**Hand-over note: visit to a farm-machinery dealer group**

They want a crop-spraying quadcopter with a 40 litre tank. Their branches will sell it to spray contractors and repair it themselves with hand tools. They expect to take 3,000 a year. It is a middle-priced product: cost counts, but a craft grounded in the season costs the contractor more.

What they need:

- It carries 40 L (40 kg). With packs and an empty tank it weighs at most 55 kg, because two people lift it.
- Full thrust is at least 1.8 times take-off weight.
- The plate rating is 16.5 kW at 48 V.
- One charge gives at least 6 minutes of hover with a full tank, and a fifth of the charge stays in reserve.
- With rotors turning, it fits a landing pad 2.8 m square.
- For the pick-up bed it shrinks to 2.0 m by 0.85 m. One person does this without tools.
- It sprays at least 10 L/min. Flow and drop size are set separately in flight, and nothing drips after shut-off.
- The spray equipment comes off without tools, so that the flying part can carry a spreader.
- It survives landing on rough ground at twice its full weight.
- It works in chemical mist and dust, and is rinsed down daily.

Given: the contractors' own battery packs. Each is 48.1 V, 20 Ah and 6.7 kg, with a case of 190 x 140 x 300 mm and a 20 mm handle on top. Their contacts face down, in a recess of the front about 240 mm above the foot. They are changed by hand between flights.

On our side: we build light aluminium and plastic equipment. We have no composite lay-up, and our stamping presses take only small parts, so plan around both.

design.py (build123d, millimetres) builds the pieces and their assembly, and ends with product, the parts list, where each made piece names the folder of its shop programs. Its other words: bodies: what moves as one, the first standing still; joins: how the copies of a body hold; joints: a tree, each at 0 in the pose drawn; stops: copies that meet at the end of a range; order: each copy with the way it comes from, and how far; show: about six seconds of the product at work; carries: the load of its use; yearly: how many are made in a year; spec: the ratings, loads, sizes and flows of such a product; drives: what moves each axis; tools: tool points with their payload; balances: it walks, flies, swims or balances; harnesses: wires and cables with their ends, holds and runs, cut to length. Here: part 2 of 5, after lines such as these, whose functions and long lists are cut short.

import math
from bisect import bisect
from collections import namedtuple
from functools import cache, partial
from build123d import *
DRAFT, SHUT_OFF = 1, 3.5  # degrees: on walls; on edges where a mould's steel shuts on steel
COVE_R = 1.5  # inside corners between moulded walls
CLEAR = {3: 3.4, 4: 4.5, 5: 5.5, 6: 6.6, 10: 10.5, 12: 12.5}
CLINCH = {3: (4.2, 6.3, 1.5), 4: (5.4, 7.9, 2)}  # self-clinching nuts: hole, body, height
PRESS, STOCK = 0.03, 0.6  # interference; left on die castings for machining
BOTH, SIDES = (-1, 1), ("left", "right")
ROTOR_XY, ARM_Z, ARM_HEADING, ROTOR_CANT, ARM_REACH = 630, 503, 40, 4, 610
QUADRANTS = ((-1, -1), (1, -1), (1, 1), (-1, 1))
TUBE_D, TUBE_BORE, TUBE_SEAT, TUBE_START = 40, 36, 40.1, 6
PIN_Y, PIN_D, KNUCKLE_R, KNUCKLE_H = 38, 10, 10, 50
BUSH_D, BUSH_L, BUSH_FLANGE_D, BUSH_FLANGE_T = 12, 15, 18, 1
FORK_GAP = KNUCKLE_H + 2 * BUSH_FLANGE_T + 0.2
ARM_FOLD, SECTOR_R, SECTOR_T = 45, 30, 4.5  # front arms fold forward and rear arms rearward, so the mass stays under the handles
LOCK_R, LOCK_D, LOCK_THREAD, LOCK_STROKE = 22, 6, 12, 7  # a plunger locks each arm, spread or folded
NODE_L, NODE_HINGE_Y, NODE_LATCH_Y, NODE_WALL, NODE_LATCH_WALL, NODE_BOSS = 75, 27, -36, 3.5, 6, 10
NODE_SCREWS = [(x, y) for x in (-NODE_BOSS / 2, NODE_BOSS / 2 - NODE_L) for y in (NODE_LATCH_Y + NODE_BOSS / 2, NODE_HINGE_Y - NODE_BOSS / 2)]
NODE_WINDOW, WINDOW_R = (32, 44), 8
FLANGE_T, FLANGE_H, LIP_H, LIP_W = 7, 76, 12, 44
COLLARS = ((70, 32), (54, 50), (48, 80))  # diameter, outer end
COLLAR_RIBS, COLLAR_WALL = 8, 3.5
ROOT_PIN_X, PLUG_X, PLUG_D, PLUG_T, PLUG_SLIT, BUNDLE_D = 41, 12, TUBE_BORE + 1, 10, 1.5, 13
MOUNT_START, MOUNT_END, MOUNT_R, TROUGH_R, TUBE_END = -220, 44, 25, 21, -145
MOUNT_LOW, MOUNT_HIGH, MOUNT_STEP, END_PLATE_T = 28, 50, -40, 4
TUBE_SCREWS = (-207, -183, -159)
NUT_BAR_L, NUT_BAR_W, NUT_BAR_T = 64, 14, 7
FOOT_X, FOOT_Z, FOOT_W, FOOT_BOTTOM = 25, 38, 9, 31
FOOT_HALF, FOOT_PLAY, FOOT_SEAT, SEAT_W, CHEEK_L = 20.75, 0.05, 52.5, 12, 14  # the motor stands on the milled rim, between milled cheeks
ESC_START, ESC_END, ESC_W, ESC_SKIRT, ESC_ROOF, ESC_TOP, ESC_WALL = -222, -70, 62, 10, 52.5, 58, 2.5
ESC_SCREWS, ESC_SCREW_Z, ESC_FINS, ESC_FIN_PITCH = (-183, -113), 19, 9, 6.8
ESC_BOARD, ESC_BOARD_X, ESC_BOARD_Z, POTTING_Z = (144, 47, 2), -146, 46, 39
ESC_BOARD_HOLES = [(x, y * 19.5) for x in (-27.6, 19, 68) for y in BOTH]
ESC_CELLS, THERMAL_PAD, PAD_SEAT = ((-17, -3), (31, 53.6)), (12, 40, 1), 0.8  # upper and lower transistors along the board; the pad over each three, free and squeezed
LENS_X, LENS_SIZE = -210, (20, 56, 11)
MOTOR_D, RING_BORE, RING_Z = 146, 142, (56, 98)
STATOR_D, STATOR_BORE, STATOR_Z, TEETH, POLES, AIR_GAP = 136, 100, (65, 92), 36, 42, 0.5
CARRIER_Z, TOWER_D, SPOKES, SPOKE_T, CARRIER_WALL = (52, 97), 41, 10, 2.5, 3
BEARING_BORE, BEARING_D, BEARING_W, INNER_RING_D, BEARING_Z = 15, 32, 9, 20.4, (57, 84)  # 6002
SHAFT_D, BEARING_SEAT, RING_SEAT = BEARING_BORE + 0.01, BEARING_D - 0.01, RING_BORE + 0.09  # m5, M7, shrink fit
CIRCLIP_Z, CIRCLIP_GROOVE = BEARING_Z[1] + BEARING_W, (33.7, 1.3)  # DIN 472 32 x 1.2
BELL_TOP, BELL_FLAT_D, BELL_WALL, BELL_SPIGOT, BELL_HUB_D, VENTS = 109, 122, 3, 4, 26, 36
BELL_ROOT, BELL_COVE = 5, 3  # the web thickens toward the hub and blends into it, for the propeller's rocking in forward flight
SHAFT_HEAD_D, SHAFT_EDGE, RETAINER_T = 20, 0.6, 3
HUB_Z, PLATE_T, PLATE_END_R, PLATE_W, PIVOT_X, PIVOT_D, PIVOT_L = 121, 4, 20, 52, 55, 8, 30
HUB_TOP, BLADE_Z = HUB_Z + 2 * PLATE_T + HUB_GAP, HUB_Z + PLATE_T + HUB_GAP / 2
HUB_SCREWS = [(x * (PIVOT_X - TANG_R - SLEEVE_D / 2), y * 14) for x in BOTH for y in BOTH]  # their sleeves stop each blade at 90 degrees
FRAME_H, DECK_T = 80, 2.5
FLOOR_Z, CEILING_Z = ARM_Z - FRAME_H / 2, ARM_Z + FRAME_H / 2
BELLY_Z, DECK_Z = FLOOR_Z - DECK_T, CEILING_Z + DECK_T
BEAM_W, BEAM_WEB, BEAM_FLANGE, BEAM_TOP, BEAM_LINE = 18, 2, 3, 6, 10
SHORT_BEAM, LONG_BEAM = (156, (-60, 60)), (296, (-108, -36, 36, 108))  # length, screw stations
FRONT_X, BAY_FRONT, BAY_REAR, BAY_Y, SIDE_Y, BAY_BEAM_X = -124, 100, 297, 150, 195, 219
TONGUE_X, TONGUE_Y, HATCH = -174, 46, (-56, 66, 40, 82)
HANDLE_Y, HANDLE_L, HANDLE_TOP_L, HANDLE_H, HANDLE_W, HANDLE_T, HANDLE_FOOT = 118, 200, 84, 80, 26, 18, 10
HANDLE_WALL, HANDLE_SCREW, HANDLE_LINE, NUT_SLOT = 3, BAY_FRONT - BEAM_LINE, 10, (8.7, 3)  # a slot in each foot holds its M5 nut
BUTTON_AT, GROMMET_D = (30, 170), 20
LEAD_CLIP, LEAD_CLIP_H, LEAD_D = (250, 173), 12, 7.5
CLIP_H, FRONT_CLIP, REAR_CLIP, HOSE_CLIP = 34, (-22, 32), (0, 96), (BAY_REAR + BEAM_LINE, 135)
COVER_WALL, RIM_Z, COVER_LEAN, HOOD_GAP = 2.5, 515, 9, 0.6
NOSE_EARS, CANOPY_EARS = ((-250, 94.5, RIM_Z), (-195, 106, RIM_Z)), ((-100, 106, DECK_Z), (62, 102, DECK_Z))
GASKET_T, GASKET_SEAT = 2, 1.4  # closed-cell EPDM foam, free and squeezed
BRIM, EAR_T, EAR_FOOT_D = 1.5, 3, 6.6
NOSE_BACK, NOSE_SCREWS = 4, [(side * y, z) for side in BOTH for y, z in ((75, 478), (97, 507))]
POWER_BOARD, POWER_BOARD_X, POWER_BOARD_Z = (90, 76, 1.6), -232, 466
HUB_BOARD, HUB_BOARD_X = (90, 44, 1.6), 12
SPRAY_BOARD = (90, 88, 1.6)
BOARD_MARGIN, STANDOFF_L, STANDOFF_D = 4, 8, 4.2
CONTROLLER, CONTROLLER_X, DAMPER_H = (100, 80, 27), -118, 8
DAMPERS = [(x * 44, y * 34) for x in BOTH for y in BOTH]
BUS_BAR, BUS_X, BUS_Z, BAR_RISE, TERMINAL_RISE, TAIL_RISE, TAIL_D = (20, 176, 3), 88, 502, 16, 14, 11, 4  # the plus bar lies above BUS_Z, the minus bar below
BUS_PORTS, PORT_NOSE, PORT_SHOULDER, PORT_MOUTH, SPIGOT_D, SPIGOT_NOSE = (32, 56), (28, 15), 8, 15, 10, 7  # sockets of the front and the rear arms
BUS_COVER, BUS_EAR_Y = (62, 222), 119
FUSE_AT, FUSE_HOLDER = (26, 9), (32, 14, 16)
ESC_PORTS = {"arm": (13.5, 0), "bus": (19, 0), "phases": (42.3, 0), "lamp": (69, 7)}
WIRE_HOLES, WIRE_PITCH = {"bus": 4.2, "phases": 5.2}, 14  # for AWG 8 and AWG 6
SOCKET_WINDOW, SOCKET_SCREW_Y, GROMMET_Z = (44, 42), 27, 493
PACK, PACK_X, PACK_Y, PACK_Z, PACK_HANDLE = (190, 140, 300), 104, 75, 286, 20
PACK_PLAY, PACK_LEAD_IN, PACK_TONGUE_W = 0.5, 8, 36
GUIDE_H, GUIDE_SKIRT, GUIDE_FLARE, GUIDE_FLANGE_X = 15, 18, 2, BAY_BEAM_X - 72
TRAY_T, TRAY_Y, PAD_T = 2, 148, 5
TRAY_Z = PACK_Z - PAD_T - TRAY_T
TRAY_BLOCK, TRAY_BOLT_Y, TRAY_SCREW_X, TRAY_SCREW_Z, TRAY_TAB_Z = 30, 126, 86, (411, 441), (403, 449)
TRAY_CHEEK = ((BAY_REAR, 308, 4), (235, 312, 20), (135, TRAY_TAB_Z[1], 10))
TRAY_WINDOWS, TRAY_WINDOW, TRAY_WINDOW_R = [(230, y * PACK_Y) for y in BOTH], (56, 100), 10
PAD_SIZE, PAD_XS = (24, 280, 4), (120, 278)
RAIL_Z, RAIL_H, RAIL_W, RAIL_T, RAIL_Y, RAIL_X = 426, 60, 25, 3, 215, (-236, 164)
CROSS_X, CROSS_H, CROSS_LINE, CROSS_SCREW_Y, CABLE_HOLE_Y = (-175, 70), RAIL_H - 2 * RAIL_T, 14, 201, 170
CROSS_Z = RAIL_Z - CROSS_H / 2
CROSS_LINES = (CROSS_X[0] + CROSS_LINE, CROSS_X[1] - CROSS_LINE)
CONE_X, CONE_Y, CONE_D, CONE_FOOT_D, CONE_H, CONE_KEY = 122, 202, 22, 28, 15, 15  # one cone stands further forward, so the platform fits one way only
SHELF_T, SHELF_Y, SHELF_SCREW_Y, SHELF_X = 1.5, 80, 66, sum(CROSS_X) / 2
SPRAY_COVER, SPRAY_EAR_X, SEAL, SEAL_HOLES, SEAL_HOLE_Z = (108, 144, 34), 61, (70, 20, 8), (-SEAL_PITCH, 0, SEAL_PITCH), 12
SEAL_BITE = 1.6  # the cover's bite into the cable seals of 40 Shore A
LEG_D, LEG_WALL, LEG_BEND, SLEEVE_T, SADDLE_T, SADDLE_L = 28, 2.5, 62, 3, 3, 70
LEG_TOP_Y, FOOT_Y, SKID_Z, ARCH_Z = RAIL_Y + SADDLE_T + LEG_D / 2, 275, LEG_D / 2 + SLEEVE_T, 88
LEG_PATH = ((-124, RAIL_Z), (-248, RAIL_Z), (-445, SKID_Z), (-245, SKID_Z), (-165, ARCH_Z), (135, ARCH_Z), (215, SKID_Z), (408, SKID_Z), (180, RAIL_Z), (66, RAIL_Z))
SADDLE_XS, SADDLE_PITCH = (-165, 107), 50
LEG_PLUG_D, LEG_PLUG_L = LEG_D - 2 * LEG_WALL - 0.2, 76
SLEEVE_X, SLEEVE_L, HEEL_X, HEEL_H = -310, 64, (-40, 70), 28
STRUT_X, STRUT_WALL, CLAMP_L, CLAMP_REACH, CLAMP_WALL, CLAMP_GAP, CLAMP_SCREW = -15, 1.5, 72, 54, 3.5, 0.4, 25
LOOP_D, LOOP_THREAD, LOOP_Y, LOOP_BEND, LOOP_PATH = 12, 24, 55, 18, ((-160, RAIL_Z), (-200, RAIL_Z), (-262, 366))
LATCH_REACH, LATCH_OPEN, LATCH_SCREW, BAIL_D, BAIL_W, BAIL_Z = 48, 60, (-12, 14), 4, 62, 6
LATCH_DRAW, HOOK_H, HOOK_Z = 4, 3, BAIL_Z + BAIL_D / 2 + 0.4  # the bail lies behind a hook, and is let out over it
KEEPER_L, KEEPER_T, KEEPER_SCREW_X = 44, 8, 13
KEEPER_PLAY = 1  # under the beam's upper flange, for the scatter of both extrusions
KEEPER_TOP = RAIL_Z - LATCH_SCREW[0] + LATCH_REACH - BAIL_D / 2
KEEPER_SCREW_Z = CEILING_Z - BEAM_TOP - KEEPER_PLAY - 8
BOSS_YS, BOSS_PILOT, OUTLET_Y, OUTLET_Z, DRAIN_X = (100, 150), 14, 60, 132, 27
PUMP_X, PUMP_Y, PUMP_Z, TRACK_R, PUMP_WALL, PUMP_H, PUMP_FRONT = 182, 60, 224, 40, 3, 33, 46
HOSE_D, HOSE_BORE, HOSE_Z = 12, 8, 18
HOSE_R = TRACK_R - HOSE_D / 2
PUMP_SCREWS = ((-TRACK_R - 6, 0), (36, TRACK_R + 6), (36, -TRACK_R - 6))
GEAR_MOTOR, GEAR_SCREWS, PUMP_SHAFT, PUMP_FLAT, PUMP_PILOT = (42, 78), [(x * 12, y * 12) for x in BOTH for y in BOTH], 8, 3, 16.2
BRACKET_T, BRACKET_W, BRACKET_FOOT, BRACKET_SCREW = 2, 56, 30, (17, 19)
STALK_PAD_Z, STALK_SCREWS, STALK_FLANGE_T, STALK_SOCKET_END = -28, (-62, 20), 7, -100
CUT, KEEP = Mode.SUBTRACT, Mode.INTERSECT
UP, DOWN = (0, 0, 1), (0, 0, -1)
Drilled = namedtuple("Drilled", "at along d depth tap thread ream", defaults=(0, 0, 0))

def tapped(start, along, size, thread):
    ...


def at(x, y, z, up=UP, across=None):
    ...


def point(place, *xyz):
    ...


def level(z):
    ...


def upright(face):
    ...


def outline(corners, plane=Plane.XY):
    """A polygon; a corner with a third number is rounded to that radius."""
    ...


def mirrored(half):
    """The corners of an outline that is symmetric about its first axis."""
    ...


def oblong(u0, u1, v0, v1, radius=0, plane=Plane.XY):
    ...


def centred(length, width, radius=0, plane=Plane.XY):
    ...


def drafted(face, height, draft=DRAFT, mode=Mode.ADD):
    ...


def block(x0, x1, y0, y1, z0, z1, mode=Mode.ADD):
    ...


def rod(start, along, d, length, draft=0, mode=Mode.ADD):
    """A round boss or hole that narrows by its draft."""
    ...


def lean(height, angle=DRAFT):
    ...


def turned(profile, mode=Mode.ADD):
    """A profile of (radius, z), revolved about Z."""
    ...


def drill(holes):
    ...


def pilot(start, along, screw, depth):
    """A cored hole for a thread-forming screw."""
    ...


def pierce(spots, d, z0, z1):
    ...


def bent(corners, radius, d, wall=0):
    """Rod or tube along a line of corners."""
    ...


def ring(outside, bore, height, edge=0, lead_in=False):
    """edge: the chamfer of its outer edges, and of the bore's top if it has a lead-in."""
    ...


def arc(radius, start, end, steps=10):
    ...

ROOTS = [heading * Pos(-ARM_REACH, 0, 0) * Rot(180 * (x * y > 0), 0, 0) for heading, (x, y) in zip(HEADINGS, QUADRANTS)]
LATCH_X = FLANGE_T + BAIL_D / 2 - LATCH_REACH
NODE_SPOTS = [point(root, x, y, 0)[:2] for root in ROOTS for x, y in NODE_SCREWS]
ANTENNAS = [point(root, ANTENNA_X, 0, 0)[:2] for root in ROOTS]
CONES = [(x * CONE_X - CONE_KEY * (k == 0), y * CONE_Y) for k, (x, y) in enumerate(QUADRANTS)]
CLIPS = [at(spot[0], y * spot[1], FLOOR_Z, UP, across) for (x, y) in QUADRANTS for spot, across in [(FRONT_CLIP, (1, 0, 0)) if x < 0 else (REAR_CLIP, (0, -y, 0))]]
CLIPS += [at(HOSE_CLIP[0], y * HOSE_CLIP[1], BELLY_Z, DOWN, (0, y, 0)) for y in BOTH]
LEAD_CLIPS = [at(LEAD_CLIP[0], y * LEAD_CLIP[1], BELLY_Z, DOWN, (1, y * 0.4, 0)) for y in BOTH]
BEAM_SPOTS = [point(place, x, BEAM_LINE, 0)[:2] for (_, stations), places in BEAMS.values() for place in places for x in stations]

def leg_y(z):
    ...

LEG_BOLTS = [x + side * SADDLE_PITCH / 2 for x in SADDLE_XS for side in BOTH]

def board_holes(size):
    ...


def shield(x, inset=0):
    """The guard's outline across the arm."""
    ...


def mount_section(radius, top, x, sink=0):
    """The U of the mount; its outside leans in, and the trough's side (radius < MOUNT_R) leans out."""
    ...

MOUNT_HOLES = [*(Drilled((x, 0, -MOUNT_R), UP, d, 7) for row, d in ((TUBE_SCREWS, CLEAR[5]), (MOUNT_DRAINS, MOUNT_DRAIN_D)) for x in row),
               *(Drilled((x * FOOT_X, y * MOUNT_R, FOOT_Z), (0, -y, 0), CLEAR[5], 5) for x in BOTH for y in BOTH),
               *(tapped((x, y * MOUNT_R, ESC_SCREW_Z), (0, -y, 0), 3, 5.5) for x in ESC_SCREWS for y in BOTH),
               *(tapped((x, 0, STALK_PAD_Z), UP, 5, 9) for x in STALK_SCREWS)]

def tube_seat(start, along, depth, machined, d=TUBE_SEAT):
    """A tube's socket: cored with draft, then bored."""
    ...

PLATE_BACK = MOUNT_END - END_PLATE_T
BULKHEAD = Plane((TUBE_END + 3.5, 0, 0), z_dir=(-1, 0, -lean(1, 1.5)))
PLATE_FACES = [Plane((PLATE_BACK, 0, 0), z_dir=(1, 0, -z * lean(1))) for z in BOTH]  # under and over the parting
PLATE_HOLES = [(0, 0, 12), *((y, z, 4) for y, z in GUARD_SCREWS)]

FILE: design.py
def make_motor_mount(machined=True):
    """A trough that takes the tube at one end and the motor's foot at the other."""
    stock = 0 if machined else STOCK
    rim, cheek, seat_end = FOOT_SEAT + stock, FOOT_HALF + FOOT_PLAY, FOOT_X + CHEEK_L / 2 + 2
    with BuildPart() as mount:
        extrude(mount_section(MOUNT_R, rim, MOUNT_START), MOUNT_END - MOUNT_START)
        with BuildPart(mode=CUT):
            extrude(mount_section(TROUGH_R, rim + 1, MOUNT_START, 1), MOUNT_END - MOUNT_START)
            with BuildPart(mode=CUT):
                rod((MOUNT_START, 0, 0), (1, 0, 0), TUBE_D + 6, 100)
                extrude(outline([(MOUNT_START, -30), (MOUNT_START + 100, -30), (MOUNT_START + 100, 14), (MOUNT_START + 3.5, 14), (MOUNT_START + 2.5, 55), (MOUNT_START, 55)], Plane.XZ), 30, both=True)
                split(bisect_by=BULKHEAD)
            split(bisect_by=PLATE_FACES[1], keep=Keep.BOTTOM)
        extrude(outline([(MOUNT_START, MOUNT_LOW), (MOUNT_STEP - 8, MOUNT_LOW, 6), (MOUNT_STEP + 3, MOUNT_HIGH + 4), (MOUNT_START, MOUNT_HIGH + 4)], Plane.XZ), 30, both=True, mode=CUT)
        extrude(outline([(seat_end, MOUNT_HIGH + 4), (seat_end + 2, MOUNT_HIGH), (MOUNT_END, MOUNT_HIGH), (MOUNT_END, MOUNT_HIGH + 4)], Plane.XZ), 30, both=True, mode=CUT)
        with BuildPart():
            extrude(shield(PLATE_BACK, 0.5), END_PLATE_T)
            for face in PLATE_FACES:
                split(bisect_by=face)
        for x in STALK_SCREWS:
            drafted(oblong(x - 8, x + 8, -13, 13, 4, level(-20)), STALK_PAD_Z + 20, 2)
        rod((TUBE_END + 10, 0, -1), (1, 0, 0), 2 * TROUGH_R, PLATE_BACK - TUBE_END - 14, mode=CUT)
        with BuildPart():
            for x, y in QUADRANTS:
                drafted(oblong(x * FOOT_X - CHEEK_L / 2, x * FOOT_X + CHEEK_L / 2, *sorted((y * (cheek - STOCK / 2), y * MOUNT_R)), 0, level(MOUNT_HIGH)), -MOUNT_HIGH - MOUNT_R / 2, -DRAFT)
            extrude(mount_section(MOUNT_R - 2.5, MOUNT_HIGH, MOUNT_STEP), MOUNT_END - MOUNT_STEP, mode=KEEP)
            if machined:
                block(MOUNT_STEP, MOUNT_END, -cheek, cheek, FOOT_BOTTOM - 1, rim, CUT)
        tube_seat((MOUNT_START, 0, 0), (1, 0, 0), TUBE_END - MOUNT_START, machined)
        rod((TUBE_END, 0, 0), (1, 0, 0), TUBE_BORE, 5, DRAFT, CUT)
        for y, z, d in PLATE_HOLES:
            rod((MOUNT_END, y, z), (-1, 0, 0), d, END_PLATE_T + 0.5, DRAFT, CUT)
        if machined:
            drill(MOUNT_HOLES)
    return mount.part


NUT_BAR_HOLES = [tapped((x - TUBE_SCREWS[1], 0, NUT_BAR_T - TUBE_BORE / 2), DOWN, 5, NUT_BAR_T + 2) for x in TUBE_SCREWS]


def make_nut_bar(machined=True):
    with BuildPart() as bar:
        rod((-NUT_BAR_L / 2, 0, 0), (1, 0, 0), TUBE_BORE, NUT_BAR_L)
        block(-NUT_BAR_L, NUT_BAR_L, -NUT_BAR_W / 2, NUT_BAR_W / 2, -TUBE_BORE, NUT_BAR_T - TUBE_BORE / 2, KEEP)
        if machined:
            drill(NUT_BAR_HOLES)
    return bar.part


ESC_POSTS = [(ESC_BOARD_X + x, y) for x, y in ESC_BOARD_HOLES]
ESC_HOLES = [*(Drilled((x, y * ESC_W / 2, ESC_SCREW_Z), (0, -y, 0), CLEAR[3], 8) for x in ESC_SCREWS for y in BOTH), *(tapped((*spot, ESC_BOARD_Z), UP, 3, 7) for spot in ESC_POSTS)]
ESC_SADDLE = [(y * (MOUNT_R + 0.05 - lean(MOUNT_LOW) + lean(MOUNT_LOW - z, SHUT_OFF)), z) for y, z in ((-1, 0), (1, 0), (1, MOUNT_LOW), (-1, MOUNT_LOW))]  # the notch in each end wall
PAD_SPOTS = [(ESC_BOARD_X + x, 0) for cell in ESC_CELLS for x in cell]


def esc_plan(inset):
    return oblong(ESC_START + inset, ESC_END - inset, inset - ESC_W / 2, ESC_W / 2 - inset, 5 - inset, level(ESC_SKIRT))


def make_controller_housing(machined=True):
    """A finned cup that straddles the mount and cools the board by four pedestals; the solder joints have 4 mm of room between them."""
    with BuildPart() as housing:
        drafted(esc_plan(0), ESC_ROOF - ESC_SKIRT)
        fillet(housing.edges().group_by(Axis.Z)[-1], 1.5)
        with BuildPart(mode=CUT):
            drafted(esc_plan(ESC_WALL), ESC_ROOF - ESC_WALL - ESC_SKIRT)
            for x in ESC_SCREWS:
                for y in BOTH:
                    inner = MOUNT_R + 0.05 - lean(ESC_ROOF)
                    drafted(oblong(x - 5, x + 5, *sorted((y * inner, y * ESC_W)), 0, level(ESC_ROOF)), ESC_SKIRT - ESC_ROOF, mode=CUT)
        for k in range(ESC_FINS):
            y = (k - ESC_FINS // 2) * ESC_FIN_PITCH
            drafted(oblong(LENS_X + 13, ESC_END - 4, y - 1.3, y + 1.3, 0, level(ESC_ROOF)), ESC_TOP - ESC_ROOF, 3)
        with Locations(*ESC_POSTS):
            rod((0, 0, ESC_ROOF), UP, 7.5, ESC_TOP - ESC_ROOF, 3)
            rod((0, 0, ESC_ROOF - 1), DOWN, 7, ESC_ROOF - 1 - ESC_BOARD_Z, 3)
        for spot in PAD_SPOTS:
            drafted(Pos(*spot) * centred(THERMAL_PAD[0] - 1, THERMAL_PAD[1] - 1, 1, level(ESC_BOARD_Z + PAD_SEAT)), ESC_ROOF - ESC_BOARD_Z - 2, -3)
        pierce([(LENS_X, 0)], 8, ESC_BOARD_Z, ESC_ROOF)
        for x in (ESC_START, ESC_END):
            extrude(outline(ESC_SADDLE, Plane.YZ.offset(x)), 2 * ESC_WALL, both=True, mode=CUT)
        if machined:
            drill(ESC_HOLES)
    return housing.part


def make_status_lens():
    length, width, height = LENS_SIZE
    with BuildPart() as lens:
        drafted(centred(length, width, 4), height, 2)
        fillet(lens.edges().group_by(Axis.Z)[-1], 3)
        with BuildPart(mode=CUT) as room:
            drafted(centred(length - 4, width - 4, 2), height - 2, 2)
            fillet(room.edges().group_by(Axis.Z)[-1], 1)
    return lens.part


# ---------------------------------------------------------------- motor

CARRIER_HOLES = [tapped((x * FOOT_X, y * FOOT_HALF, FOOT_Z), (0, -y, 0), 5, 14) for x in BOTH for y in BOTH]
CARRIER_RIM_D, SHOULDER_BORE = STATOR_BORE + 5, 28


def spoke():
    with BuildPart() as rib:
        drafted(oblong(TOWER_D / 2 - 3, STATOR_BORE / 2 - 1, -SPOKE_T / 2 - 0.3, SPOKE_T / 2 + 0.3, 0, level(CARRIER_Z[0])), 26)
    return rib.part


def make_stator_carrier(machined=True):
    """Bearing tower, spokes and stator seat, on two cross bars that form the foot."""
    low, high = CARRIER_Z
    seat, bore, stock = STATOR_BORE / 2, BEARING_SEAT / 2, 0 if machined else STOCK
    with BuildPart() as carrier:
        turned([(seat - CARRIER_WALL, low), (CARRIER_RIM_D / 2, low), (CARRIER_RIM_D / 2 - 0.3, STATOR_Z[0] + stock), (seat + 1.6 * stock, STATOR_Z[0] + stock),
                (seat + 0.7 * stock, STATOR_Z[1]), (seat - CARRIER_WALL + 0.8, STATOR_Z[1])])
        rod((0, 0, low), UP, TOWER_D, high - low, DRAFT)
        drafted(oblong(-10, 10, seat - 1, CARRIER_RIM_D / 2 + 0.2, 1, level(low)), 4)  # the gate's pad
        with PolarLocations(0, SPOKES):
            add(spoke())
        for x in BOTH:
            plan = oblong(x * FOOT_X - FOOT_W / 2, x * FOOT_X + FOOT_W / 2, -FOOT_HALF - 1.5 * STOCK, FOOT_HALF + 1.5 * STOCK, 1.5, level(low))
            drafted(plan, FOOT_BOTTOM - low)
        drafted(centred(2 * FOOT_X + FOOT_W, 2 * MOUNT_R, 1.5, level(low)), 4)
        if machined:
            groove, width = CIRCLIP_GROOVE[0] / 2, CIRCLIP_GROOVE[1]
            turned([(0, BEARING_Z[0]), (bore, BEARING_Z[0]), (bore, CIRCLIP_Z), (groove, CIRCLIP_Z), (groove, CIRCLIP_Z + width), (bore, CIRCLIP_Z + width), (bore, high - 0.5), (bore + 0.5, high), (0, high)], CUT)
            turned([(seat - 0.5, STATOR_Z[1]), (seat + 1, STATOR_Z[1]), (seat + 1, STATOR_Z[1] - 1.5)], CUT)
            for y in BOTH:
                block(-MOTOR_D, MOTOR_D, y * FOOT_HALF, y * (FOOT_HALF + SEAT_W), FOOT_BOTTOM, FOOT_SEAT, CUT)
            drill(CARRIER_HOLES)
        else:
            rod((0, 0, high), DOWN, BEARING_D - STOCK, high - BEARING_Z[0] - STOCK, DRAFT, CUT)
        rod((0, 0, low), UP, SHOULDER_BORE, 6, -2, CUT)
    return carrier.part


def vent(radius, length, width):
    with BuildPart() as pin:
        drafted(oblong(radius, radius + length, -width / 2, width / 2, 0, level(BELL_TOP + 1)), RING_Z[1] + 1 - BELL_TOP, 2)
        chamfer(pin.edges().group_by(Axis.Z)[1], 1)
    return pin.part


BELL_HOLES = [tapped((*spot, HUB_Z), DOWN, 5, 21) for spot in HUB_SCREWS]
BELL_BORE = Drilled((0, 0, CIRCLIP_Z), UP, BEARING_BORE - 0.5, HUB_Z - CIRCLIP_Z + 2, ream=BEARING_BORE - PRESS)


def make_bell(machined=True):
    rim, spigot, flat, under, stock = MOTOR_D / 2, RING_SEAT / 2, BELL_FLAT_D / 2, BELL_TOP - BELL_WALL, 0 if machined else STOCK
    seam, edge = RING_Z[1], RING_Z[1] - BELL_SPIGOT
    with BuildPart() as bell:
        turned([(0, HUB_Z), (BELL_HUB_D / 2 - 0.3, HUB_Z), (BELL_HUB_D / 2, BELL_TOP, BELL_COVE), (flat, BELL_TOP, 3), (rim - 0.1, seam + 4, 2), (rim, seam - stock), (spigot + stock, seam - stock), (spigot + 0.7 * stock, edge),
                (spigot - 2, edge), (spigot - 2.3, seam + 3), (flat - 1, under), (SHAFT_HEAD_D / 2 + 2, BELL_TOP - BELL_ROOT, BELL_COVE), (SHAFT_HEAD_D / 2, CIRCLIP_Z - stock), (0, CIRCLIP_Z - stock)])
        with Locations(*HUB_SCREWS):
            rod((0, 0, BELL_TOP), UP, 12, HUB_Z - BELL_TOP, 3)
            rod((0, 0, under), DOWN, 11, 3, 3)
        with PolarLocations(0, VENTS):
            add(vent(flat + 1.2, 6.3, 7), mode=CUT)
        if machined:
            drill([BELL_BORE, *BELL_HOLES])
        else:
            rod((0, 0, CIRCLIP_Z - stock), UP, BEARING_BORE - 1.5, 30, DRAFT, CUT)
            with Locations(*HUB_SCREWS):
                rod((0, 0, HUB_Z), DOWN, 3.9, 19, 1.5, CUT)
    return bell.part


ROTOR_RING = (MOTOR_D, RING_BORE, RING_Z[1] - RING_Z[0], 0.4)


def make_rotor_ring():
    return ring(*ROTOR_RING, lead_in=True)


SHAFT_END = BEARING_Z[0] + 0.2
SHAFT_HOLE = tapped((0, 0, SHAFT_END), UP, 6, 15)


def make_motor_shaft():
    seat, head = SHAFT_D / 2, SHAFT_HEAD_D / 2
    with BuildPart() as shaft:
        turned([(0, SHAFT_END), (seat - SHAFT_EDGE, SHAFT_END), (seat, SHAFT_END + SHAFT_EDGE), (seat, HUB_Z), (head, HUB_Z), (head, HUB_TOP - SHAFT_EDGE), (head - SHAFT_EDGE, HUB_TOP), (0, HUB_TOP)])
        drill([SHAFT_HOLE])
    return shaft.part


SPACER = (BEARING_D - 0.2, SHOULDER_BORE, BEARING_Z[1] - BEARING_Z[0] - BEARING_W, 0.3)


def make_bearing_spacer():
    return ring(*SPACER, lead_in=True)


INNER_SPACER = (SHAFT_HEAD_D, BEARING_BORE + 0.5, *SPACER[2:])


def make_inner_spacer():
    """The retainer's screw clamps both inner rings through it, and not through the balls."""
    return ring(*INNER_SPACER)


def make_retainer():
    return ring(SHAFT_HEAD_D, CLEAR[6], RETAINER_T)


# ---------------------------------------------------------------- arm hinge

LOCK_SPOTS = [(x, PIN_Y + y) for x, y in arc(LOCK_R, 90 + ARM_FOLD, 90, 1)]  # the plunger's holes: spread, folded
STOP_ANGLE = 180 - ARM_FOLD + math.degrees(math.asin((PIN_Y - NODE_HINGE_Y) / SECTOR_R))
SOCKET_HOLES = [Drilled((0, PIN_Y, KNUCKLE_H / 2), DOWN, BUSH_D - 0.3, KNUCKLE_H + 2, ream=BUSH_D), *(tapped((ROOT_PIN_X, y * COLLARS[1][0] / 2, 0), (0, -y, 0), 5, 9) for y in BOTH),
                *(Drilled((*spot, z * KNUCKLE_H / 2), (0, 0, -z), LOCK_D + 0.2, SECTOR_T + 1) for spot in LOCK_SPOTS for z in BOTH)]


def collar_pockets(which, inner, outer, x, depth):
    half = 180 / COLLAR_RIBS - 3
    with BuildPart() as pocket:
        drafted(outline([(*c, 1.6) for c in (*arc(inner, half, -half, 1), *arc(outer, -half, half, 2))], Plane.YZ.offset(x)), depth, 2)
    return [Rot((k + 0.5) * 360 / COLLAR_RIBS, 0, 0) * pocket.part for k in which]


def sectors():
    """Two ears on the knuckle. The plunger drops into the upper one, and their heels meet the node's side when the arm is folded."""
    inner, heel = KNUCKLE_H / 2 - SECTOR_T, Vector(-SECTOR_R / 2, NODE_HINGE_Y - PIN_Y).rotate(Axis.Z, -ARM_FOLD)
    with BuildPart() as ears:
        with BuildSketch(Plane((0, PIN_Y, 0))):
            with BuildLine():
                rim = CenterArc((0, 0), SECTOR_R, 74, STOP_ANGLE - 74)
                Polyline(rim @ 1, heel, (0, -2), (KNUCKLE_R + 2, -2), rim @ 0)
            make_face()
        extrude(amount=KNUCKLE_H / 2, both=True)
        extrude(outline(mirrored([(-SECTOR_R, inner + lean(SECTOR_R)), (0, inner), (SECTOR_R, inner + lean(SECTOR_R))]), Plane.XZ), 2 * PIN_Y, both=True, mode=CUT)
    return ears.part


def make_arm_socket(machined=True):
    high, knuckle = FLANGE_H / 2, KNUCKLE_H / 2
    (outer, length), inner = COLLARS[0], TUBE_SEAT / 2 + COLLAR_WALL + 1.3
    with BuildPart() as socket:
        drafted(outline(mirrored([(NODE_LATCH_Y - LIP_H, LIP_W / 2, 3), (NODE_LATCH_Y, LIP_W / 2, 2), (NODE_LATCH_Y, high, 10), (NODE_HINGE_Y - 1, high, 8)]), Plane.YZ), FLANGE_T)
        drafted(oblong(NODE_LATCH_Y - LIP_H + 0.3, NODE_LATCH_Y - HOOK_Z, 4 - LIP_W / 2, LIP_W / 2 - 4, 1, Plane.YZ.offset(FLANGE_T)), HOOK_H)
        start = 0
        for d, end in COLLARS:
            rod((start, 0, 0), (1, 0, 0), d, end - start, DRAFT)
            fillet(socket.edges().group_by(Axis.X)[-1], 4 if d > 60 else 1.5)
            start = end
        add(collar_pockets((-1, 0), inner, outer / 2 + 3, length, 12 - length), mode=CUT)
        rod((length, 0, 0), (-1, 0, 0), COLLARS[1][0], length, -DRAFT)
        with BuildPart():
            rod((0, PIN_Y, -knuckle), UP, 2 * KNUCKLE_R, KNUCKLE_H)
            extrude(outline([(0, 20), (5, 20), (5, PIN_Y), (4, PIN_Y + KNUCKLE_R + 5), (0, PIN_Y + KNUCKLE_R + 6)], level(-knuckle)), KNUCKLE_H)
            add(sectors())
            with BuildPart():
                extrude(outline([(0, 20), (28, 20), (28, 28), (3, PIN_Y + KNUCKLE_R + 4), (0, PIN_Y + KNUCKLE_R + 5)], level(-knuckle)), KNUCKLE_H)
                for z in BOTH:
                    drafted(oblong(10, 70, *sorted((z * 1.5, z * (knuckle - 3.5))), 0, Plane.YZ.offset(29)), -30, 1.5, CUT)
            extrude(outline(mirrored([(-30, knuckle - lean(30, 0.6)), (0, knuckle), (30, knuckle - lean(30, 0.6))]), Plane.XZ), 70, both=True, mode=KEEP)
        add(collar_pockets(range(1, COLLAR_RIBS - 1), inner, outer / 2 - COLLAR_WALL, 0, length - 4), mode=CUT)
        add(collar_pockets((-1, 0), inner - 1, PIN_Y - KNUCKLE_R - 0.2, 0, 9), mode=CUT)
        tube_seat((start, 0, 0), (-1, 0, 0), start - TUBE_START, machined)
        rod((0, 0, 0), (1, 0, 0), TUBE_BORE + 4, TUBE_START, 22, CUT)
        if machined:
            drill(SOCKET_HOLES)
        else:
            for z in BOTH:
                rod((0, PIN_Y, z * knuckle), (0, 0, -z), BUSH_D - 0.6, knuckle, 1.2, CUT)
    return socket.part


def node_section():
    """The extruded U, with a screw boss in each corner and the lug for the hinge's pin and the plunger."""
    near, far, boss, (x, y) = NODE_LATCH_Y, NODE_HINGE_Y, NODE_BOSS, LOCK_SPOTS[0]

    def side(edge, sign, wall):
        return [(-NODE_L, edge, 3), (-NODE_L, edge + sign * boss, 4), (boss - NODE_L, edge + sign * boss, 2), (boss - NODE_L, edge + sign * wall, 1.5),
                (-boss, edge + sign * wall, 1.5), (-boss, edge + sign * boss, 2), (-NODE_WALL, edge + sign * boss, 1)]

    with BuildSketch() as section:
        add(outline([(0, near, 1), (0, PIN_Y), (x, y), (x - KNUCKLE_R, y), (x - KNUCKLE_R, far, 1.5), *side(far, -1, NODE_WALL), *reversed(side(near, 1, NODE_LATCH_WALL))]))
        SlotCenterPoint((x / 2, (PIN_Y + y) / 2), (x, y), 2 * KNUCKLE_R)
    return level(-FRAME_H / 2) * upright(section.face())


NODE_HOLES = [Drilled((0, PIN_Y, FRAME_H / 2), DOWN, PIN_D - 0.2, FRAME_H + 2, ream=PIN_D),
              *(tapped((*spot, z * FRAME_H / 2), (0, 0, -z), 5, 15) for spot in NODE_SCREWS for z in BOTH),
              *(tapped((*LOCK_SPOTS[0], z * FRAME_H / 2), (0, 0, -z), LOCK_THREAD, 18) for z in BOTH),
              *(tapped((LATCH_X + LATCH_SCREW[0], NODE_LATCH_Y, z * LATCH_SCREW[1]), (0, 1, 0), 4, NODE_LATCH_WALL + 2) for z in BOTH)]


def make_node():
    with BuildPart() as node:
        extrude(node_section(), FRAME_H)
        block(-SECTOR_R, KNUCKLE_R, NODE_HINGE_Y, PIN_Y + SECTOR_R, -FORK_GAP / 2, FORK_GAP / 2, CUT)
        extrude(centred(*NODE_WINDOW, WINDOW_R, Plane.YZ), -NODE_WALL - 1, mode=CUT)
        drill(NODE_HOLES)
    return node.part


# ---------------------------------------------------------------- centre frame


def deck_outline(tongue):
    corners = [(-81, NODE_LATCH_Y - 1, 40), (0, NODE_LATCH_Y - 1, 4), (0, NODE_HINGE_Y + 1, 4), (-34, NODE_HINGE_Y + 1, 6), (-34, PIN_Y + LOCK_R, 10)]
    rear = [(*point(ROOTS[2], x, y, 0)[:2], r) for x, y, r in corners]
    front = [(-x, y, r) for x, y, r in rear[2::-1]]
    neck = front[0][1] - lean(FRONT_X - front[0][0], ARM_HEADING)
    nose = [(TONGUE_X, TONGUE_Y, 8), (FRONT_X, TONGUE_Y, 8)] if tongue else []
    (x, y), edge = LEAD_CLIP, rear[-1][1]
    return outline(mirrored([*nose, (FRONT_X, neck, 16), *front, *rear, (x - 30, edge, 16), (x - 10, y + 9, 16), (x + 10, y + 9, 16), (BAY_REAR + BEAM_W, edge, 10)]))


DECK_HOLES = [(NODE_SPOTS, CLEAR[5])]
CLIP_SPOTS = [point(clip, 0, 0, 0)[:2] for clip in CLIPS + LEAD_CLIPS]
DECK_EARS = [(x, side * y) for x, y, z in CANOPY_EARS for side in BOTH]
TOP_DECK_NUTS = DECK_EARS + [(CONTROLLER_X + x, y) for x, y in DAMPERS]
HANDLE_SPOTS = [(x * HANDLE_SCREW, y * (HANDLE_Y + HANDLE_LINE)) for y in BOTH for x in BOTH]
HUB_POSTS = [(HUB_BOARD_X + x, y) for x, y in board_holes(HUB_BOARD)]
GUIDE_SPOTS = [spot for spot in BEAM_SPOTS if spot[0] > BAY_FRONT]


def pack_well(side, grow=0, z=0):
    """A pack's room, with its play."""
    play = PACK_PLAY + grow
    return oblong(PACK_X - play, PACK_X + PACK[0] - 2 + play, side * PACK_Y - PACK[1] / 2 - play, side * PACK_Y + PACK[1] / 2 + play, 3 + grow, level(z))


def make_bottom_deck():
    with BuildPart() as deck:
        extrude(deck_outline(False), DECK_T)
        for y in BOTH:
            extrude(pack_well(y), DECK_T, mode=CUT)
        for spots, d in [*DECK_HOLES, (BEAM_SPOTS, CLEAR[4]), (CONES, CONE_D + 0.4), ([*CLIP_SPOTS, FUSE_AT], CLINCH[4][0])]:
            pierce(map(tuple, spots), d, 0, DECK_T)
    return deck.part


def make_top_deck():
    with BuildPart() as deck:
        extrude(deck_outline(True), DECK_T)
        extrude(oblong(BAY_FRONT, BAY_REAR + COVE_R, -BAY_Y - COVE_R, BAY_Y + COVE_R, 6), DECK_T, mode=CUT)  # clears the cove under the pack guide's flange
        for y in BOTH:
            extrude(oblong(*HATCH[:2], *sorted(y * v for v in HATCH[2:]), 10), DECK_T, mode=CUT)
        for spots, d in [*DECK_HOLES, (BEAM_SPOTS, CLEAR[4]), (HANDLE_SPOTS, CLEAR[5]), (ANTENNAS, CLEAR[10]), (HUB_POSTS, STANDOFF_D), (TOP_DECK_NUTS, CLINCH[3][0]), ([BUTTON_AT], 12.3)]:
            pierce(map(tuple, spots), d, 0, DECK_T)
    return deck.part


def guide_groove():
    return oblong(BAY_FRONT + 3, BAY_REAR - 3, -2.4, 2.4, 2.3)


def make_pack_guide():
    """Two flared wells in the top deck. They and the bottom deck's windows hold the packs, so that the contacts bear no side load."""
    plan = oblong(BAY_FRONT + 0.2, BAY_REAR - 0.2, 0.2 - BAY_Y, BAY_Y - 0.2, 6.5)
    with BuildPart() as guide:
        drafted(plan, GUIDE_H, 0.6)
        drafted(plan, -GUIDE_SKIRT, 0.6)
        extrude(oblong(GUIDE_FLANGE_X, BAY_REAR + BEAM_W - 1, 1 - BAY_Y - BEAM_W, BAY_Y + BEAM_W - 1, 10), EAR_T)
        roots = guide.edges().filter_by(lambda edge: edge.center().X > GUIDE_FLANGE_X + 1 and edge.distance_to(plan) < EAR_T + 0.1 and edge.bounding_box().size.Z < 0.1)
        fillet(roots, COVE_R)
        for y in BOTH:
            loft([pack_well(y, 0.2, -GUIDE_SKIRT), pack_well(y), pack_well(y, GUIDE_FLARE, GUIDE_H)], ruled=True, mode=CUT)
            notch = Pos(BAY_REAR - 5, y * PACK_Y) * centred(10, PACK_TONGUE_W + 4)
            drafted(notch, GUIDE_H, -DRAFT, CUT)
            drafted(notch, -GUIDE_SKIRT, -DRAFT, CUT)
        with BuildPart(mode=CUT) as groove:
            drafted(Pos(0, 0, -GUIDE_SKIRT) * guide_groove(), GUIDE_SKIRT + GUIDE_H - 4, 1.8)
            fillet(groove.edges().group_by(Axis.Z)[-1], 1.2)
        pierce(map(tuple, GUIDE_SPOTS), CLEAR[4], 0, EAR_T)
    return guide.part


def channel(width, height, web, flange, top):
    """Corners across a channel whose web's back lies on y = 0."""
    return [(0, 0), (width, 0), (width, flange), (web, flange), (web, height - top), (width, height - top), (width, height), (0, height)]


BEAM_SECTION = channel(BEAM_W, FRAME_H, BEAM_WEB, BEAM_FLANGE, BEAM_TOP)


def beam_holes(beam, web=()):
    """Holes for press-in nuts below, tapped holes above, and holes (x, height over the ground, diameter) in the web."""
    return [*(Drilled((x, BEAM_LINE, 0), UP, CLINCH[4][0], 5) for x in beam[1]), *(tapped((x, BEAM_LINE, FRAME_H), DOWN, 4, BEAM_TOP + 2) for x in beam[1]),
            *(Drilled((x, 0, z - FLOOR_Z), (0, 1, 0), d, 4) for x, z, d in web)]


FRONT_BEAM_HOLES = beam_holes(LONG_BEAM, [(0, GROMMET_Z, GROMMET_D), *((y, z, CLEAR[5]) for y, z in NOSE_SCREWS)])
SOCKET_BEAM_HOLES = beam_holes(LONG_BEAM, [(a * PACK_Y + b * SOCKET_SCREW_Y, BUS_Z, CLEAR[4]) for a in BOTH for b in BOTH] + [(x * BUS_EAR_Y, BUS_Z, CLINCH[4][0]) for x in BOTH])
SOCKET_BEAM_HOLES += [Drilled((x * (HANDLE_Y + HANDLE_LINE), BEAM_LINE, FRAME_H), DOWN, 10.5, BEAM_TOP + 2) for x in BOTH]  # for the heads of the handles' screws
REAR_BEAM_HOLES = beam_holes(LONG_BEAM) + [Drilled((x * HOSE_CLIP[1], BEAM_LINE, 0), UP, 9, 5) for x in BOTH]  # for the nuts of the hose clips
SIDE_BEAM_HOLES = beam_holes(SHORT_BEAM, [(x * KEEPER_SCREW_X, KEEPER_SCREW_Z, CLEAR[5]) for x in BOTH])
BAY_BEAM_HOLES = beam_holes(SHORT_BEAM)


def profile(section, start, end, holes):
    with BuildPart() as bar:
        extrude(outline(section, Plane.YZ.offset(start)), end - start)
        drill(holes)
    return bar.part


def beam(size, holes):
    return profile(BEAM_SECTION, -size[0] / 2, size[0] / 2, holes)


def make_front_beam():
    return beam(LONG_BEAM, FRONT_BEAM_HOLES)

def make_socket_beam():
    with BuildPart() as piece:
        add(beam(LONG_BEAM, SOCKET_BEAM_HOLES))
        for x in BOTH:
            extrude(Pos(x * PACK_Y, 0, BUS_Z - FLOOR_Z) * centred(*SOCKET_WINDOW, WINDOW_R, Plane.XZ), -BEAM_WEB, mode=CUT)
    return piece.part


def make_rear_beam():
    return beam(LONG_BEAM, REAR_BEAM_HOLES)


def make_side_beam():
    return beam(SHORT_BEAM, SIDE_BEAM_HOLES)


def make_bay_beam():
    return beam(SHORT_BEAM, BAY_BEAM_HOLES)


KEEPER_HOOK, KEEPER_FOOT, KEEPER_HEAD = RAIL_Y + HOOK_Z - SIDE_Y - BEAM_WEB, FLOOR_Z + BEAM_FLANGE - KEEPER_TOP, CEILING_Z - BEAM_TOP - KEEPER_PLAY - KEEPER_TOP
KEEPER_SECTION = [(0, KEEPER_HEAD), (0, KEEPER_FOOT), (KEEPER_T, KEEPER_FOOT), (KEEPER_T, -6, 1), (KEEPER_HOOK + 3, -4, 1), (KEEPER_HOOK + 3, HOOK_H, 1), (KEEPER_HOOK, HOOK_H, 1), (KEEPER_HOOK, 0, 1),
                  (KEEPER_T, 0, 3), (KEEPER_T, KEEPER_HEAD, 2)]
KEEPER_HOLES = [tapped((x * KEEPER_SCREW_X, 0, KEEPER_SCREW_Z - KEEPER_TOP), (0, 1, 0), 5, KEEPER_T + 2) for x in BOTH]


def make_keeper():
    """It stands on the beam's lower flange and is screwed on under the upper one, so that the buckle's pull doesn't bend the web."""
    return profile(KEEPER_SECTION, -KEEPER_L / 2, KEEPER_L / 2, KEEPER_HOLES)


BUS_HOLES = [([(TAIL_RISE - BAR_RISE, y) for y in (0, *(side * port for side in BOTH for port in BUS_PORTS))], TAIL_D + 0.2), ([(TERMINAL_RISE - BAR_RISE, y * PACK_Y) for y in BOTH], CLEAR[6])]
BUS_ROOM = BAY_FRONT - BEAM_WEB - GASKET_SEAT - BUS_X + BUS_BAR[2] + PORT_SHOULDER
BUS_GASKET = [(*(size - COVER_WALL + side * 6 for size in BUS_COVER), 7 + side * 3) for side in (1, -1)]


def make_bus_bar():
    with BuildPart() as bar:
        extrude(centred(*BUS_BAR[:2], 3), BUS_BAR[2])
        for spots, d in BUS_HOLES:
            pierce(spots, d, 0, BUS_BAR[2])
    return bar.part


def make_bus_cover():
    """Shuts both bars in against the beam's web. It bears on the seals of the five sockets and two spigots, whose noses come through it."""
    height = BUS_ROOM + COVER_WALL
    with BuildPart() as cover:
        drafted(centred(*BUS_COVER, 8), height)
        fillet(cover.edges().group_by(Axis.Z)[-1], 4)
        extrude(centred(16, 2 * BUS_EAR_Y + 14, 6), EAR_T)
        with BuildPart(mode=CUT) as room:
            drafted(centred(*(size - 2 * COVER_WALL for size in BUS_COVER), 8 - COVER_WALL), BUS_ROOM)
            fillet(room.edges().group_by(Axis.Z)[-1], 4 - COVER_WALL)
        for _, y in BUS_HOLES[0][0]:
            extrude(Pos(0, y) * centred(*(size + 0.6 for size in PORT_NOSE), 1.5), height, mode=CUT)
        for y in BOTH:
            rod((0, y * BUS_EAR_Y, 0), DOWN, 9, GASKET_SEAT, DRAFT)
            pierce([(0, y * BUS_EAR_Y)], CLEAR[4], -GASKET_SEAT, EAR_T)
            pierce([(0, y * PACK_Y)], SPIGOT_NOSE + 0.6, 0, height)
    return cover.part


def frame_gasket(sizes):
    with BuildPart() as gasket:
        for size, mode in zip(sizes, (Mode.ADD, CUT)):
            extrude(centred(*size), GASKET_T, mode=mode)
    return gasket.part


def make_bus_gasket():
    return frame_gasket(BUS_GASKET)


def make_cable_plug():
    """Slit, so that it goes round the threaded harness; the tube's mouth then shuts the slit."""
    with BuildPart() as plug:
        add(ring(PLUG_D, BUNDLE_D, PLUG_T))
        block(0, PLUG_D, -PLUG_SLIT / 2, PLUG_SLIT / 2, 0, PLUG_T, CUT)
    return plug.part


def bare_board(size, holes, wire_holes=()):
    with BuildPart() as board:
        extrude(centred(*size[:2], 2), size[2])
        pierce(holes, 3.2, 0, size[2])
        for spot, d in wire_holes:
            pierce([spot], d, 0, size[2])
    return board.part


def make_power_board():
    return bare_board(POWER_BOARD, board_holes(POWER_BOARD))


def make_hub_board():
    return bare_board(HUB_BOARD, board_holes(HUB_BOARD))


def make_spray_board():
    return bare_board(SPRAY_BOARD, board_holes(SPRAY_BOARD))


def make_controller_board():
    return bare_board(ESC_BOARD, ESC_BOARD_HOLES, [((ESC_PORTS[name][0], k * WIRE_PITCH), WIRE_HOLES[name]) for name, row in (("bus", (-0.5, 0.5)), ("phases", (-1, 0, 1))) for k in row])


# ---------------------------------------------------------------- module frame and legs

RAIL_SECTION = [(y, z - RAIL_H / 2) for y, z in channel(RAIL_W, RAIL_H, RAIL_T, RAIL_T, RAIL_T)]
RAIL_HOLES = [*(Drilled((x, 0, 0), (0, 1, 0), CLEAR[6], 5) for x in LEG_BOLTS), *(Drilled((x * LATCH_SCREW[1], 0, 0), (0, 1, 0), CLEAR[4], 5) for x in BOTH),
              *(Drilled((x, RAIL_Y - CROSS_SCREW_Y, z * RAIL_H / 2), (0, 0, -z), CLEAR[4], 5) for x in CROSS_LINES for z in BOTH),
              *(Drilled((x, RAIL_Y - CONE_Y, -y * RAIL_H / 2), (0, 0, y), CLEAR[4], 5) for (x, _), (_, y) in zip(CONES, QUADRANTS))]
CROSS_L = RAIL_Y - RAIL_T
CROSS_SECTION = channel(RAIL_W, CROSS_H, RAIL_T, RAIL_T, RAIL_T)
CROSS_HOLES = [hole for x in BOTH for hole in (
    *(Drilled((x * y, CROSS_LINE, 0), UP, d, 5) for y, d in ((CROSS_SCREW_Y, CLINCH[4][0]), *((y, CLEAR[6]) for y in BOSS_YS), (SHELF_SCREW_Y, CLINCH[4][0]))),
    *(Drilled((x * y, CROSS_LINE, CROSS_H), DOWN, d, 5) for y, d in ((CROSS_SCREW_Y, CLINCH[4][0]), *((y, 12) for y in BOSS_YS))),
    *(Drilled((x * y, 0, z - CROSS_Z), (0, 1, 0), d, 5) for y, z, d in ((CABLE_HOLE_Y, RAIL_Z, GROMMET_D), (LOOP_Y, RAIL_Z, CLEAR[LOOP_D]), *((TRAY_BOLT_Y, z, CLEAR[6]) for z in TRAY_SCREW_Z))))]


def make_side_rail():
    return profile(RAIL_SECTION, *RAIL_X, RAIL_HOLES)


def make_cross_rail():
    return profile(CROSS_SECTION, -CROSS_L, CROSS_L, CROSS_HOLES)


def leg_path(side):
    return [(x, side * leg_y(z), z) for x, z in LEG_PATH]


def leg_holes(side):
    return [Drilled((x, side * (LEG_TOP_Y + LEG_D / 2), RAIL_Z), (0, -side, 0), CLEAR[6], LEG_D + 2) for x in LEG_BOLTS]


def leg(side):
    with BuildPart() as loop:
        add(bent(leg_path(side), LEG_BEND, LEG_D, LEG_WALL))
        drill(leg_holes(side))
    return loop.part


def make_left_leg():
    return leg(-1)


def make_right_leg():
    return leg(1)


LEG_PLUG_HOLES = [Drilled((x - LEG_PATH[-1][0], LEG_PLUG_D / 2, 0), (0, -1, 0), CLEAR[6], LEG_D) for x in LEG_BOLTS[2:]]


def make_leg_plug():
    """Shuts the tube's end, and keeps the bolts from crushing it."""
    with BuildPart() as plug:
        rod((0, 0, 0), (1, 0, 0), LEG_PLUG_D, LEG_PLUG_L)
        drill(LEG_PLUG_HOLES)
    return plug.part


SADDLE_HOLES = [Drilled((x * SADDLE_PITCH / 2, 0, 0), UP, CLEAR[6], 6) for x in BOTH]


def make_saddle(machined=True):
    with BuildPart() as saddle:
        extrude(centred(SADDLE_L, 22), 6.5)
        rod((-SADDLE_L / 2, 0, SADDLE_T + LEG_D / 2), (1, 0, 0), LEG_D, SADDLE_L, mode=CUT)
        if machined:
            drill(SADDLE_HOLES)
    return saddle.part


def make_foot_sleeve():
    with BuildPart() as sleeve:
        rod((-SLEEVE_L / 2, 0, 0), (1, 0, 0), LEG_D + 2 * SLEEVE_T, SLEEVE_L)
        rod((-SLEEVE_L / 2, 0, 0), (1, 0, 0), LEG_D, SLEEVE_L, mode=CUT)
        block(-SLEEVE_L, SLEEVE_L, -LEG_D, LEG_D, 5, LEG_D, CUT)
    return sleeve.part


def heel_place(side):
    """Where the skid's rear bend starts; z lies in the leg's plane."""
    corner, top = map(Vector, leg_path(side)[-3:-1])
    return at(corner.X - lean(LEG_BEND, (top - corner).get_angle(Vector(1, 0, 0)) / 2), corner.Y, corner.Z, (0, *tuple(top - corner)[1:]), (1, 0, 0))


def heel_seat(grow=0):
    """The room of the skid and its bend, open upward."""
    with BuildPart() as room:
        add(bent([(HEEL_X[0] - 20, 0, 0), (LEG_BEND, 0, 0), (LEG_BEND, 0, LEG_BEND + 20)], LEG_BEND, LEG_D + grow))
        extrude(outline([(HEEL_X[0] - 10, 0), (LEG_BEND, 0, LEG_BEND), (LEG_BEND, LEG_BEND + 10), (HEEL_X[0] - 10, LEG_BEND + 10)], Plane.XZ), LEG_D, both=True)
    return room.part


def make_heel():
    """A wedge of hard rubber under the rear bend, where the packs weigh on the skid."""
    with BuildPart() as heel:
        rod((HEEL_X[0], 0, 0), (1, 0, 0), 2 * SKID_Z, HEEL_X[1] - HEEL_X[0])
        drafted(oblong(*HEEL_X, -SKID_Z, SKID_Z), HEEL_H)
        extrude(outline([(HEEL_X[0], 0), (HEEL_X[0] + 0.5, -LEG_D), (HEEL_X[1] - 0.5, -LEG_D), (HEEL_X[1], 0), (HEEL_X[1] - 1, HEEL_H), (HEEL_X[0], HEEL_H)], Plane.XZ), LEG_D, both=True, mode=KEEP)
        add(heel_seat(), mode=CUT)
    return heel.part


STRUT_L = round(2 * leg_y(ARCH_Z) - LEG_D) - 0.5


def make_strut():
    return ring(LEG_D, LEG_D - 2 * STRUT_WALL, STRUT_L)


CLAMP_SCREWS, CLAMP_FLANGE, CLAMP_EDGE = [(x * CLAMP_SCREW, y * CLAMP_SCREW) for x in BOTH for y in BOTH], 4.5, CLAMP_SCREW + 6


def clamp_plan():
    return outline(mirrored([(-CLAMP_EDGE, CLAMP_L / 2, 8), (CLAMP_EDGE, CLAMP_L / 2, 8), (CLAMP_REACH, LEG_D / 2 + 6, 3)]), level(CLAMP_GAP))


def make_clamp_half():
    """Half of a T-clamp: the skid lies along y, the strut along x."""
    with BuildPart() as half:
        block(-CLAMP_L, CLAMP_L, -CLAMP_L, CLAMP_L, 0, CLAMP_FLANGE)
        for d, mode in ((LEG_D + 2 * CLAMP_WALL, Mode.ADD), (LEG_D, CUT)):
            rod((0, -CLAMP_L, 0), (0, 1, 0), d, 2 * CLAMP_L, mode=mode)
            rod((0, 0, 0), (1, 0, 0), d, CLAMP_L, mode=mode)
        drafted(clamp_plan(), LEG_D, SHUT_OFF, KEEP)
        pierce(CLAMP_SCREWS, CLEAR[4], 0, CLAMP_FLANGE)
    return half.part


LOOP_CORNERS = [*((x, -LOOP_Y, z) for x, z in LOOP_PATH), *((x, LOOP_Y, z) for x, z in reversed(LOOP_PATH))]


def make_grab_loop():
    return bent(LOOP_CORNERS, LOOP_BEND, LOOP_D)


CONE_SEAT = BELLY_Z - RAIL_Z - RAIL_H / 2


def make_locating_cone():
    """Its tip finds the deck's hole from 5.8 mm aside."""
    r, top = CONE_D / 2, CONE_SEAT + CONE_H
    with BuildPart() as cone:
        turned([(2.25, 0), (5.8, 0), (6.2, 10), (7.6, 10), (8.6, 0), (CONE_FOOT_D / 2, 0), (CONE_FOOT_D / 2 - 0.2, CONE_SEAT), (r, CONE_SEAT), (r - 0.1, CONE_SEAT + 3), (5.4, top), (4.3, top), (4, 3), (2.25, 3)])
    return cone.part


BRACKET_SPOTS = [(PUMP_X - BRACKET_SCREW[1], y * PUMP_Y + side * BRACKET_SCREW[0]) for y in BOTH for side in BOTH]
TRAY_SIDE = [(BAY_FRONT, TRAY_Z), (BAY_REAR, TRAY_Z), *TRAY_CHEEK, *((CROSS_X[1], z, 2) for z in reversed(TRAY_TAB_Z)), (BAY_FRONT, TRAY_TAB_Z[0], 4)]


def make_battery_tray():
    t, outer = TRAY_T, TRAY_Y + TRAY_T
    with BuildPart() as tray:
        extrude(outline([(-outer, 460), (-outer, TRAY_Z, 2 * t), (outer, TRAY_Z, 2 * t), (outer, 460), (TRAY_Y, 460), (TRAY_Y, TRAY_Z + t, t), (-TRAY_Y, TRAY_Z + t, t), (-TRAY_Y, 460)], Plane.YZ), 300)
        extrude(outline(TRAY_SIDE, Plane.XZ), 200, both=True, mode=KEEP)
        for z in TRAY_SCREW_Z:
            rod((TRAY_SCREW_X, -outer, z), (0, 1, 0), CLEAR[6], 2 * outer, mode=CUT)
        for spot in TRAY_WINDOWS:
            extrude(Pos(*spot) * centred(*TRAY_WINDOW, TRAY_WINDOW_R, level(TRAY_Z)), t, mode=CUT)
        pierce(BRACKET_SPOTS, CLEAR[4], TRAY_Z, TRAY_Z + t)
    return tray.part


BLOCK_H = TRAY_TAB_Z[1] - TRAY_TAB_Z[0]
BLOCK_HOLES = [hole for z in TRAY_SCREW_Z for hole in (tapped((-TRAY_BLOCK / 2, TRAY_BOLT_Y - TRAY_Y + TRAY_BLOCK / 2, z - RAIL_Z), (1, 0, 0), 6, 15),
                                                       tapped((TRAY_SCREW_X - CROSS_X[1] - TRAY_BLOCK / 2, TRAY_BLOCK / 2, z - RAIL_Z), (0, -1, 0), 6, 12))]


def make_tray_block():
    """Bolted to the cross rail; the tray's cheek is screwed to its side, and butts on the rail, which sets the tray level."""
    with BuildPart() as piece:
        Box(TRAY_BLOCK, TRAY_BLOCK, BLOCK_H)
        drill(BLOCK_HOLES)
    return piece.part


def make_battery_pad():
    with BuildPart() as pad:
        extrude(centred(*PAD_SIZE), PAD_T)
    return pad.part


SHELF_SCREWS = [(x - SHELF_X, y * SHELF_SCREW_Y) for x in CROSS_LINES for y in BOTH]
SPRAY_EARS = [(x * SPRAY_EAR_X, 0) for x in BOTH]


def make_shelf():
    with BuildPart() as shelf:
        extrude(centred(CROSS_X[1] - CROSS_X[0], 2 * SHELF_Y, 6), SHELF_T)
        for spots, d in ((SHELF_SCREWS, CLEAR[4]), (board_holes(SPRAY_BOARD), STANDOFF_D), (SPRAY_EARS, CLINCH[4][0])):
            pierce(spots, d, 0, SHELF_T)
    return shelf.part


SEAL_Y, SEAL_BORES, PAYLOAD_BORES = SPRAY_COVER[1] / 2 - 1, (4.2, 4.7, 5.5), (8, 4.7, 5.5)  # level or payload, pump, atomiser
COVER_GASKET = [(SPRAY_COVER[0] - 2 + side * 6, 2 * SEAL_Y + side * SEAL[2], 7 + side * 3) for side in (1, -1)]


def seal_outline(grow=0):
    half, high = SEAL[0] / 2 + grow, SEAL[1] + grow
    return [(-half - 2, 0), (half + 2, 0), (half, high, 3), (-half, high, 3)]


def make_spray_cover():
    """A foot under each ear stands on the shelf and sets the gasket's squeeze."""
    length, width, height = SPRAY_COVER
    with BuildPart() as cover:
        drafted(centred(length, width, 8), height, 2)
        fillet(cover.edges().group_by(Axis.Z)[-1], 4)
        extrude(centred(2 * SPRAY_EAR_X + 14, 16, 6), EAR_T)
        with BuildPart(mode=CUT) as room:
            drafted(centred(length - 4, width - 4, 6), height - 2, 2)
            fillet(room.edges().group_by(Axis.Z)[-1], 2)
        extrude(outline(seal_outline(), Plane.XZ), width, both=True, mode=CUT)
        with Locations(*SPRAY_EARS):
            rod((0, 0, 0), DOWN, 9, GASKET_SEAT, DRAFT)
        pierce(SPRAY_EARS, CLEAR[4], -GASKET_SEAT, EAR_T)
    return cover.part


def make_cover_gasket():
    return frame_gasket(COVER_GASKET)


def cable_seal(bores):
    with BuildPart() as seal:
        extrude(outline(seal_outline(SEAL_BITE)), SEAL[2])
        for x, d in zip(SEAL_HOLES, bores):
            pierce([(x, SEAL_HOLE_Z)], d, 0, SEAL[2])
    return seal.part


def make_cable_seal():
    return cable_seal(SEAL_BORES)


def make_payload_seal():
    return cable_seal(PAYLOAD_BORES)


# ---------------------------------------------------------------- pumps


def pump_plan(inset, z):
    radius, corner = TRACK_R + PUMP_WALL - inset, max(4 - inset, 2)
    with BuildSketch() as plan:
        Circle(radius)
        add(outline([(0, -radius), (PUMP_FRONT - inset, -radius, corner), (PUMP_FRONT - inset, radius, corner), (0, radius)]))
    return level(z) * upright(plan.face())


def pump_notch(y):
    """It grips the tube, and opens toward the cover."""
    side = [(HOSE_D / 2 - 0.25 + lean(z - HOSE_Z, SHUT_OFF), z, *radius) for z, *radius in ((HOSE_Z - HOSE_D / 2, 5), (PUMP_H + 1,))]
    return outline([(y * HOSE_R + sign * u, *more) for sign in BOTH for u, *more in side[::sign]], Plane.YZ.offset(PUMP_FRONT - 5))


def make_pump_case():
    """The track that the rollers press the tube against; it opens toward the cover by half a degree."""
    with BuildPart() as case:
        drafted(pump_plan(-0.1, PUMP_H), -PUMP_H, 0.5)
        with Locations(*PUMP_SCREWS):
            rod((0, 0, PUMP_H), DOWN, 8.5, PUMP_H, 0.5)
        with BuildPart(mode=CUT) as room:
            drafted(pump_plan(PUMP_WALL - 0.15, PUMP_H), PUMP_WALL - PUMP_H, 0.5)
            fillet(room.edges().group_by(Axis.Z)[0], COVE_R)
        for y in BOTH:
            extrude(pump_notch(y), 6, mode=CUT)
        for spot in PUMP_SCREWS:
            pilot((*spot, PUMP_H), DOWN, 3.5, PUMP_H - HOSE_Z)
            rod((*spot, 0), UP, 5, HOSE_Z, DRAFT, CUT)
        pierce([(0, 0)], PUMP_PILOT, 0, PUMP_WALL)
        with Locations(*[(*spot, PUMP_WALL) for spot in GEAR_SCREWS]):
            CounterSinkHole(CLEAR[3] / 2, 3.4, PUMP_WALL, 90)
    return case.part
